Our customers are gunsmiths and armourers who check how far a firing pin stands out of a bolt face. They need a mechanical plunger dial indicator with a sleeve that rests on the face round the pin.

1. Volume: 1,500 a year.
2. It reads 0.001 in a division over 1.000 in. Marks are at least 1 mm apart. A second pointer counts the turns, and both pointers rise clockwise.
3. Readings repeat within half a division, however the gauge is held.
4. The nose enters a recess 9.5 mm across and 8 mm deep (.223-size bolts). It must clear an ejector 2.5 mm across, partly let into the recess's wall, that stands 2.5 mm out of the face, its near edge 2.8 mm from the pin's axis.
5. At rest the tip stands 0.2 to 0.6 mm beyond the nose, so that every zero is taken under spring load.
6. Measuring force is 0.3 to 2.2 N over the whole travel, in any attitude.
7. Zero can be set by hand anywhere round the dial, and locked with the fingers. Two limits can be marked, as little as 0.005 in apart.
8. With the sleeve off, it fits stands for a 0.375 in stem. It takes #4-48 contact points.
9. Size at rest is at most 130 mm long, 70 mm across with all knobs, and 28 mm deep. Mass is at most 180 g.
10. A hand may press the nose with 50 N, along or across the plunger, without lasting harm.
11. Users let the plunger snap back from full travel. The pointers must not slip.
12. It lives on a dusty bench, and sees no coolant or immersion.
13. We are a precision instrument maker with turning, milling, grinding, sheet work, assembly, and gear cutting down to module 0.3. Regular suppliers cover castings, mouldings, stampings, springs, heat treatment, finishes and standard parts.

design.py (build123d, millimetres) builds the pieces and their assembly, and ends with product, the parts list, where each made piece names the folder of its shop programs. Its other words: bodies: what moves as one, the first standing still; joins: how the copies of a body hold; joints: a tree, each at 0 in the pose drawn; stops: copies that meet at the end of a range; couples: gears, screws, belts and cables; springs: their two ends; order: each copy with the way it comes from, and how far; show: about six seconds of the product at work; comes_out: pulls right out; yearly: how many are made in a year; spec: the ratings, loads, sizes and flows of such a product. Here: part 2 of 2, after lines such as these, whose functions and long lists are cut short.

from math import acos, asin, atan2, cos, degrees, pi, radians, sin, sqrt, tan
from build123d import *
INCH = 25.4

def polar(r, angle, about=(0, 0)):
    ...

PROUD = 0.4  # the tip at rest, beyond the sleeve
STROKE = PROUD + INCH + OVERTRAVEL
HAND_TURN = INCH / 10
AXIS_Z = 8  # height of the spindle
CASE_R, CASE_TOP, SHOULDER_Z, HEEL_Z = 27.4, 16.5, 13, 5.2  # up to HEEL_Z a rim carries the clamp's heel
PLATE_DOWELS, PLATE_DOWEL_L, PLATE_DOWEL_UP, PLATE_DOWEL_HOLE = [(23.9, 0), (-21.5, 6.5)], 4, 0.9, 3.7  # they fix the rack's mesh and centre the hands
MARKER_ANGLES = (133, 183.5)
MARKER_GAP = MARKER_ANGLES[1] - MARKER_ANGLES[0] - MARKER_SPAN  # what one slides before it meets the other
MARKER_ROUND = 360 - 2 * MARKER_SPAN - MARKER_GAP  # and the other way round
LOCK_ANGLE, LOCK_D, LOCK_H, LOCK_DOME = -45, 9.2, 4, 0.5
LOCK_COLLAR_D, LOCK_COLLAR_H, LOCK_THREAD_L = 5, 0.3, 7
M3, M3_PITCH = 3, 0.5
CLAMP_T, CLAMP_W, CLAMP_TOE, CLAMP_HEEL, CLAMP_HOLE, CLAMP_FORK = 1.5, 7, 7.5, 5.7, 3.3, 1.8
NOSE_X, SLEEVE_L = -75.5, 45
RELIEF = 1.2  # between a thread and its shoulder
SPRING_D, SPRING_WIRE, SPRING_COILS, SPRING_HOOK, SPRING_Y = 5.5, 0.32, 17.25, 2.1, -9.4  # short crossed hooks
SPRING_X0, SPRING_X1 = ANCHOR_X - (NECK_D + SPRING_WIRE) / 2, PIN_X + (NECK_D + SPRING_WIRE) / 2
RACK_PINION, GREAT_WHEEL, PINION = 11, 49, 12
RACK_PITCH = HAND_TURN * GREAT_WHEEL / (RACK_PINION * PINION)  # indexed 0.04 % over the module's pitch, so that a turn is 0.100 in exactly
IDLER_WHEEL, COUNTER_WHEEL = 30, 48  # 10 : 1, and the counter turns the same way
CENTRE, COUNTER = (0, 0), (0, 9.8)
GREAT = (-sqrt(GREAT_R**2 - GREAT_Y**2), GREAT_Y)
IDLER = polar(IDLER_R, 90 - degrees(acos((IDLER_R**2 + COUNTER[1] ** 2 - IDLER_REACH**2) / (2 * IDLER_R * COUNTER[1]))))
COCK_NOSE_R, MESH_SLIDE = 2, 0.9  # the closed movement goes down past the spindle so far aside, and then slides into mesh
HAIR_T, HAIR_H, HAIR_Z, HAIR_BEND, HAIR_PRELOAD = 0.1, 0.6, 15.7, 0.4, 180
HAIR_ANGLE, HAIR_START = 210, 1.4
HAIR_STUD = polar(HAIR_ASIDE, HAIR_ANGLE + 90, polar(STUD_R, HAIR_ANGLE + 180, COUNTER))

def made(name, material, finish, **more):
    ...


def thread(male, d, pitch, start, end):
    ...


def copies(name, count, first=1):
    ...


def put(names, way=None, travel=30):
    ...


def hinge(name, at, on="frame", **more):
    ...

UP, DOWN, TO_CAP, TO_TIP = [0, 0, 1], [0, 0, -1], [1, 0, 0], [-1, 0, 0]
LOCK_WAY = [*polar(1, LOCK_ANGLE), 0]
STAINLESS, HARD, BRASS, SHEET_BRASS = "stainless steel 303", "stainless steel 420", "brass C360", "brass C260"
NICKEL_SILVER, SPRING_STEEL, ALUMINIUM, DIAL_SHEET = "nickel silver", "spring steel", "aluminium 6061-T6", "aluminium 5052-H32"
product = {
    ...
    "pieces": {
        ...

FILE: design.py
        **made("Centre pinion", HARD, "stainless steel"),
        **made("Idler pinion", HARD, "stainless steel"),
        **made("Counter arbor", HARD, "stainless steel"),
        **made("Great wheel", SHEET_BRASS, "brass"),
        **made("Idler wheel", SHEET_BRASS, "brass"),
        **made("Counter wheel", SHEET_BRASS, "brass"),

        **made("Hairspring", "phosphor bronze", "bronze", flexible=True),
        **made("Collet", SHEET_BRASS, "brass", set=True),
        **made("Hairspring stud", BRASS, "brass"),
        **made("Inner dial", DIAL_SHEET, "#dcdcdc paint"),
        **made("Outer dial", DIAL_SHEET, "#dcdcdc paint", flexible=True),
        **made("Long hand", ALUMINIUM, "black anodised"),  # light, so that it stays put when the spindle snaps back
        **made("Counter hand", SPRING_STEEL, "blackened steel"),
        **made("Long hub", NICKEL_SILVER, NICKEL_SILVER, set=True),
        **made("Counter hub", NICKEL_SILVER, NICKEL_SILVER, set=True),
        **made("Bezel", ALUMINIUM, "anodised aluminium"),
        **made("Crystal", "copolyester", "clear"),
        **made("High marker", SPRING_STEEL, "blackened steel", flexible=True),
        **made("Low marker", SPRING_STEEL, "blackened steel", flexible=True),
        **made("Clamp", "stainless spring steel 301", "stainless steel"),
        **made("Lock screw", STAINLESS, "stainless steel", threads=[thread(True, M3, M3_PITCH, [0, 0, -RELIEF], [0, 0, -LOCK_THREAD_L])]),
        "Back screw": {"bought": "ISO10642 M2x6"},
        "Plate screw": {"bought": "ISO7045 M2x4"},
        "Bridge screw": {"bought": "ISO7045 M2x4"},
        "Cock screw": {"bought": "ISO7045 M2x4"},
        "Guide screw": {"bought": "ISO7045 M1.6x3"},
        "Set screw": {"bought": "ISO4026 M2.5x2.5"},
        "Clamp dowel": {"bought": "ISO2338 1.5x5"},
        "Plate dowel": {"bought": "ISO2338 1.5x4"},
        "Hairspring pin": {"bought": "brass hairspring taper pin with a flat 0.8 x 3", "finish": "brass", "material": "brass", "grams": 0.01},
        "Cushion ring": {"bought": "ORING 4.1x1.6"},
        "Bezel ring": {"bought": "ORING 51x1.5"},
        "Jewel": {"bought": "ruby hole jewel in brass setting 1 x 2.5 x 1.2", "finish": "#b0203c plastic", "material": "brass", "grams": 0.03},
    },
    "bodies": {
        "frame": ["Case-1"],
        "spindle": ["Spindle-1", "Tip-1", "Cap-1", "Cushion ring-1", "Guide pin-1"],
        "great wheel": ["Rack pinion-1", "Great wheel-1"],
        "long hand": ["Centre pinion-1", "Long hub-1", "Long hand-1"],
        "idler": ["Idler pinion-1", "Idler wheel-1"],
        "counter": ["Counter arbor-1", "Counter wheel-1", "Collet-1", "Hairspring-1", "Counter hub-1", "Counter hand-1"],
        "bezel": ["Bezel-1", "Outer dial-1", "Crystal-1"],
        "high marker": ["High marker-1"],
        "low marker": ["Low marker-1"],
        "lock": ["Lock screw-1"],
    },
    "joins": [
        *[[a, b, "press"] for a, b in [
            ("Lower stem-1", "Case-1"), ("Upper stem-1", "Case-1"), ("Bush-1", "Lower stem-1"), ("Bush-2", "Upper stem-1"),
            ("Guide pin-1", "Spindle-1"), ("Great wheel-1", "Rack pinion-1"), ("Idler wheel-1", "Idler pinion-1"),
            ("Counter wheel-1", "Counter arbor-1"), ("Long hub-1", "Centre pinion-1"), ("Counter hub-1", "Counter arbor-1"), ("Jewel-8", "Cock-1"),
            ("Collet-1", "Counter arbor-1"), ("Hairspring pin-1", "Hairspring stud-1")]],
        *[[a, "Case-1", "press"] for a in ["Clamp dowel-1", *copies("Plate dowel", 2)]],
        *[[a, "Plate-1", "press"] for a in [*copies("Jewel", 4), *copies("Bridge post", 2), *copies("Cock post", 2), "Anchor-1", "Hairspring stud-1"]],
        *[[a, "Bridge-1", "press"] for a in copies("Jewel", 3, 5)],
        ["Long hub-1", "Long hand-1", "stake"], ["Counter hub-1", "Counter hand-1", "stake"],
        ["Collet-1", "Hairspring-1", "stake"],  # the outer tail is wedged in the stud by its pin
        ["Inner dial-1", "Plate-1", "glue"],  # round its rim, clear of the jewels
        ["Crystal-1", "Bezel-1", "snap"],
    ],

    "joints": [
        {"name": "spindle", "type": "slide", "on": "frame", "moves": "spindle", "at": [0, 0, AXIS_Z], "axis": TO_CAP, "range": [0, STROKE]},
        hinge("great wheel", GREAT), hinge("long hand", CENTRE), hinge("idler", IDLER), hinge("counter", COUNTER),
        {"name": "lock", "type": "screw", "on": "frame", "moves": "lock", "at": [*polar(CASE_R, LOCK_ANGLE), AXIS_Z], "axis": LOCK_WAY,
         "pitch": M3_PITCH, "range": [0, 360 * (LOCK_THREAD_L - CLAMP_T) / M3_PITCH], "comes_out": True},
        hinge("bezel", CENTRE, after={"lock": 180}, holds_by=["Clamp-1", "Bezel-1"]),
        hinge("high marker", CENTRE, "bezel", range=[-MARKER_ROUND, MARKER_GAP], holds_by=["High marker-1", "Bezel-1"]),
        hinge("low marker", CENTRE, "bezel", range=[-MARKER_GAP, MARKER_ROUND], holds_by=["Low marker-1", "Bezel-1"]),
    ],
    "stops": [
        {"joint": "spindle", "at": 0, "between": ["Cushion ring-1", "Bush-2"]},
        {"joint": "spindle", "at": STROKE, "between": ["Tip-1", "Bush-1"]},
    ],
    "couples": [
        {"follows": "great wheel", "drive": "spindle", "ratio": 360 / (RACK_PINION * RACK_PITCH), "between": ["Rack pinion-1", "Spindle-1"]},
        {"follows": "long hand", "drive": "great wheel", "ratio": -GREAT_WHEEL / PINION, "between": ["Centre pinion-1", "Great wheel-1"]},
        {"follows": "idler", "drive": "long hand", "ratio": -PINION / IDLER_WHEEL, "between": ["Idler wheel-1", "Centre pinion-1"]},
        {"follows": "counter", "drive": "idler", "ratio": -PINION / COUNTER_WHEEL, "between": ["Counter wheel-1", "Idler pinion-1"]},
    ],
    "springs": [
        {"copy": "Return spring-1", "from": ["frame", [SPRING_X0, SPRING_Y, AXIS_Z]], "to": ["spindle", [SPRING_X1, SPRING_Y, AXIS_Z]]},
        {"copy": "Hairspring-1", "from": ["frame", [*HAIR_STUD, HAIR_Z]], "to": ["counter", [*polar(HAIR_START, HAIR_ANGLE, COUNTER), HAIR_Z]]},
    ],
    "order": [
        put("Case-1"), put("Lower stem-1", TO_TIP), put("Upper stem-1", TO_CAP), put("Bush-1", TO_TIP), put("Bush-2", TO_CAP),
        put(copies("Plate dowel", 2), UP),
        put("Spindle-1", TO_CAP, 110), put("Cushion ring-1", TO_CAP), put("Cap-1", TO_CAP), put("Tip-1", TO_TIP),
        {"put": ["Guide pin-1"], "path": [[0, -4.5, 0], [0, 0, -20]]},  # pressed from the back on a V anvil, then turned aside with the spindle
        {"group": "movement", "steps": [
            put("Plate-1"), put([*copies("Jewel", 4), *copies("Bridge post", 2), *copies("Cock post", 2), "Anchor-1", "Hairspring stud-1"], DOWN),
            # The collet is pressed on with its slit open, down to a forked shim on the wheel; then the tail is laid in and staked over that shim
            {"group": "counter", "steps": [put("Counter arbor-1"), put("Counter wheel-1", UP), put("Collet-1", UP), put("Hairspring-1", UP)]},
            put("@counter", DOWN), put("Hairspring pin-1", [*polar(1, HAIR_ANGLE + 180), 0], 5), put("Centre pinion-1", DOWN),
            {"group": "idler", "steps": [put("Idler pinion-1"), put("Idler wheel-1", DOWN)]}, put("@idler", DOWN),
            {"group": "great wheel", "steps": [put("Rack pinion-1"), put("Great wheel-1", UP)]}, put("@great wheel", DOWN),
            {"group": "bridge", "steps": [put("Bridge-1"), put(copies("Jewel", 3, 5), UP)]}, put("@bridge", DOWN),
            {"group": "cock", "steps": [put("Cock-1"), put("Jewel-8", UP)]}, put("@cock", DOWN),
            put([*copies("Bridge screw", 2), *copies("Cock screw", 2)], DOWN)]},
        {"put": ["@movement"], "path": [[0, 0, PLATE_DOWEL_UP + 0.05], [0, MESH_SLIDE, 0], [0, 0, 30]]},  # wound half a turn of the counter, and pegged
        put(copies("Plate screw", 3), UP),
        {"put": ["Guide-1"], "path": [[-4, -5.7, 0], [0, 0, -20]]}, put(copies("Guide screw", 2), DOWN), put("Return spring-1", DOWN),
        put("Inner dial-1", UP), put("Outer dial-1", UP),
        {"group": "counter hand", "steps": [put("Counter hand-1"), put("Counter hub-1", UP)]}, put("@counter hand", UP),
        {"group": "long hand", "steps": [put("Long hand-1"), put("Long hub-1", UP)]}, put("@long hand", UP),  # with an anvil under the bridge
        put("Bezel ring-1", UP),
        {"group": "bezel", "steps": [put("Bezel-1"), put("Crystal-1", UP)]}, put("@bezel", UP),
        put("Back-1", DOWN), put(copies("Back screw", 3), DOWN),
        put("High marker-1", [*polar(1, MARKER_ANGLES[0]), 0]), put("Low marker-1", [*polar(1, MARKER_ANGLES[1]), 0]),
        put("Clamp dowel-1", LOCK_WAY), put("Clamp-1", LOCK_WAY), put("Lock screw-1", LOCK_WAY),
        put("Sleeve-1", TO_TIP, 50), put("Set screw-1", DOWN),  # the sleeve is slid along the stem until the tip is just proud
    ],
    "show": [
        {"move": {"spindle": PROUD, "lock": 180}, "seconds": 0.6},
        {"move": {"bezel": 25}, "seconds": 0.5},
        {"move": {"bezel": 0}, "seconds": 0.5},
        {"move": {"lock": 0}, "seconds": 0.4},
        {"move": {"spindle": PROUD + 0.055 * INCH}, "seconds": 1},
        {"move": {"spindle": STROKE}, "seconds": 2.2},
        {"move": {"spindle": 0}, "seconds": 1.4},
    ],
    "spec": {
        "size": [114, 57, 25],
        "grams": 150,
        "loads": [{"on": "Sleeve-1", "newtons": 50, "way": way, "at": [NOSE_X, 0, AXIS_Z]} for way in (TO_CAP, UP)],  # a hand seating the nose
        "work": [{"drive": "spindle", "by": "finger", "out": "long hand", "travel": 360 * STROKE / HAND_TURN}],
    },
}
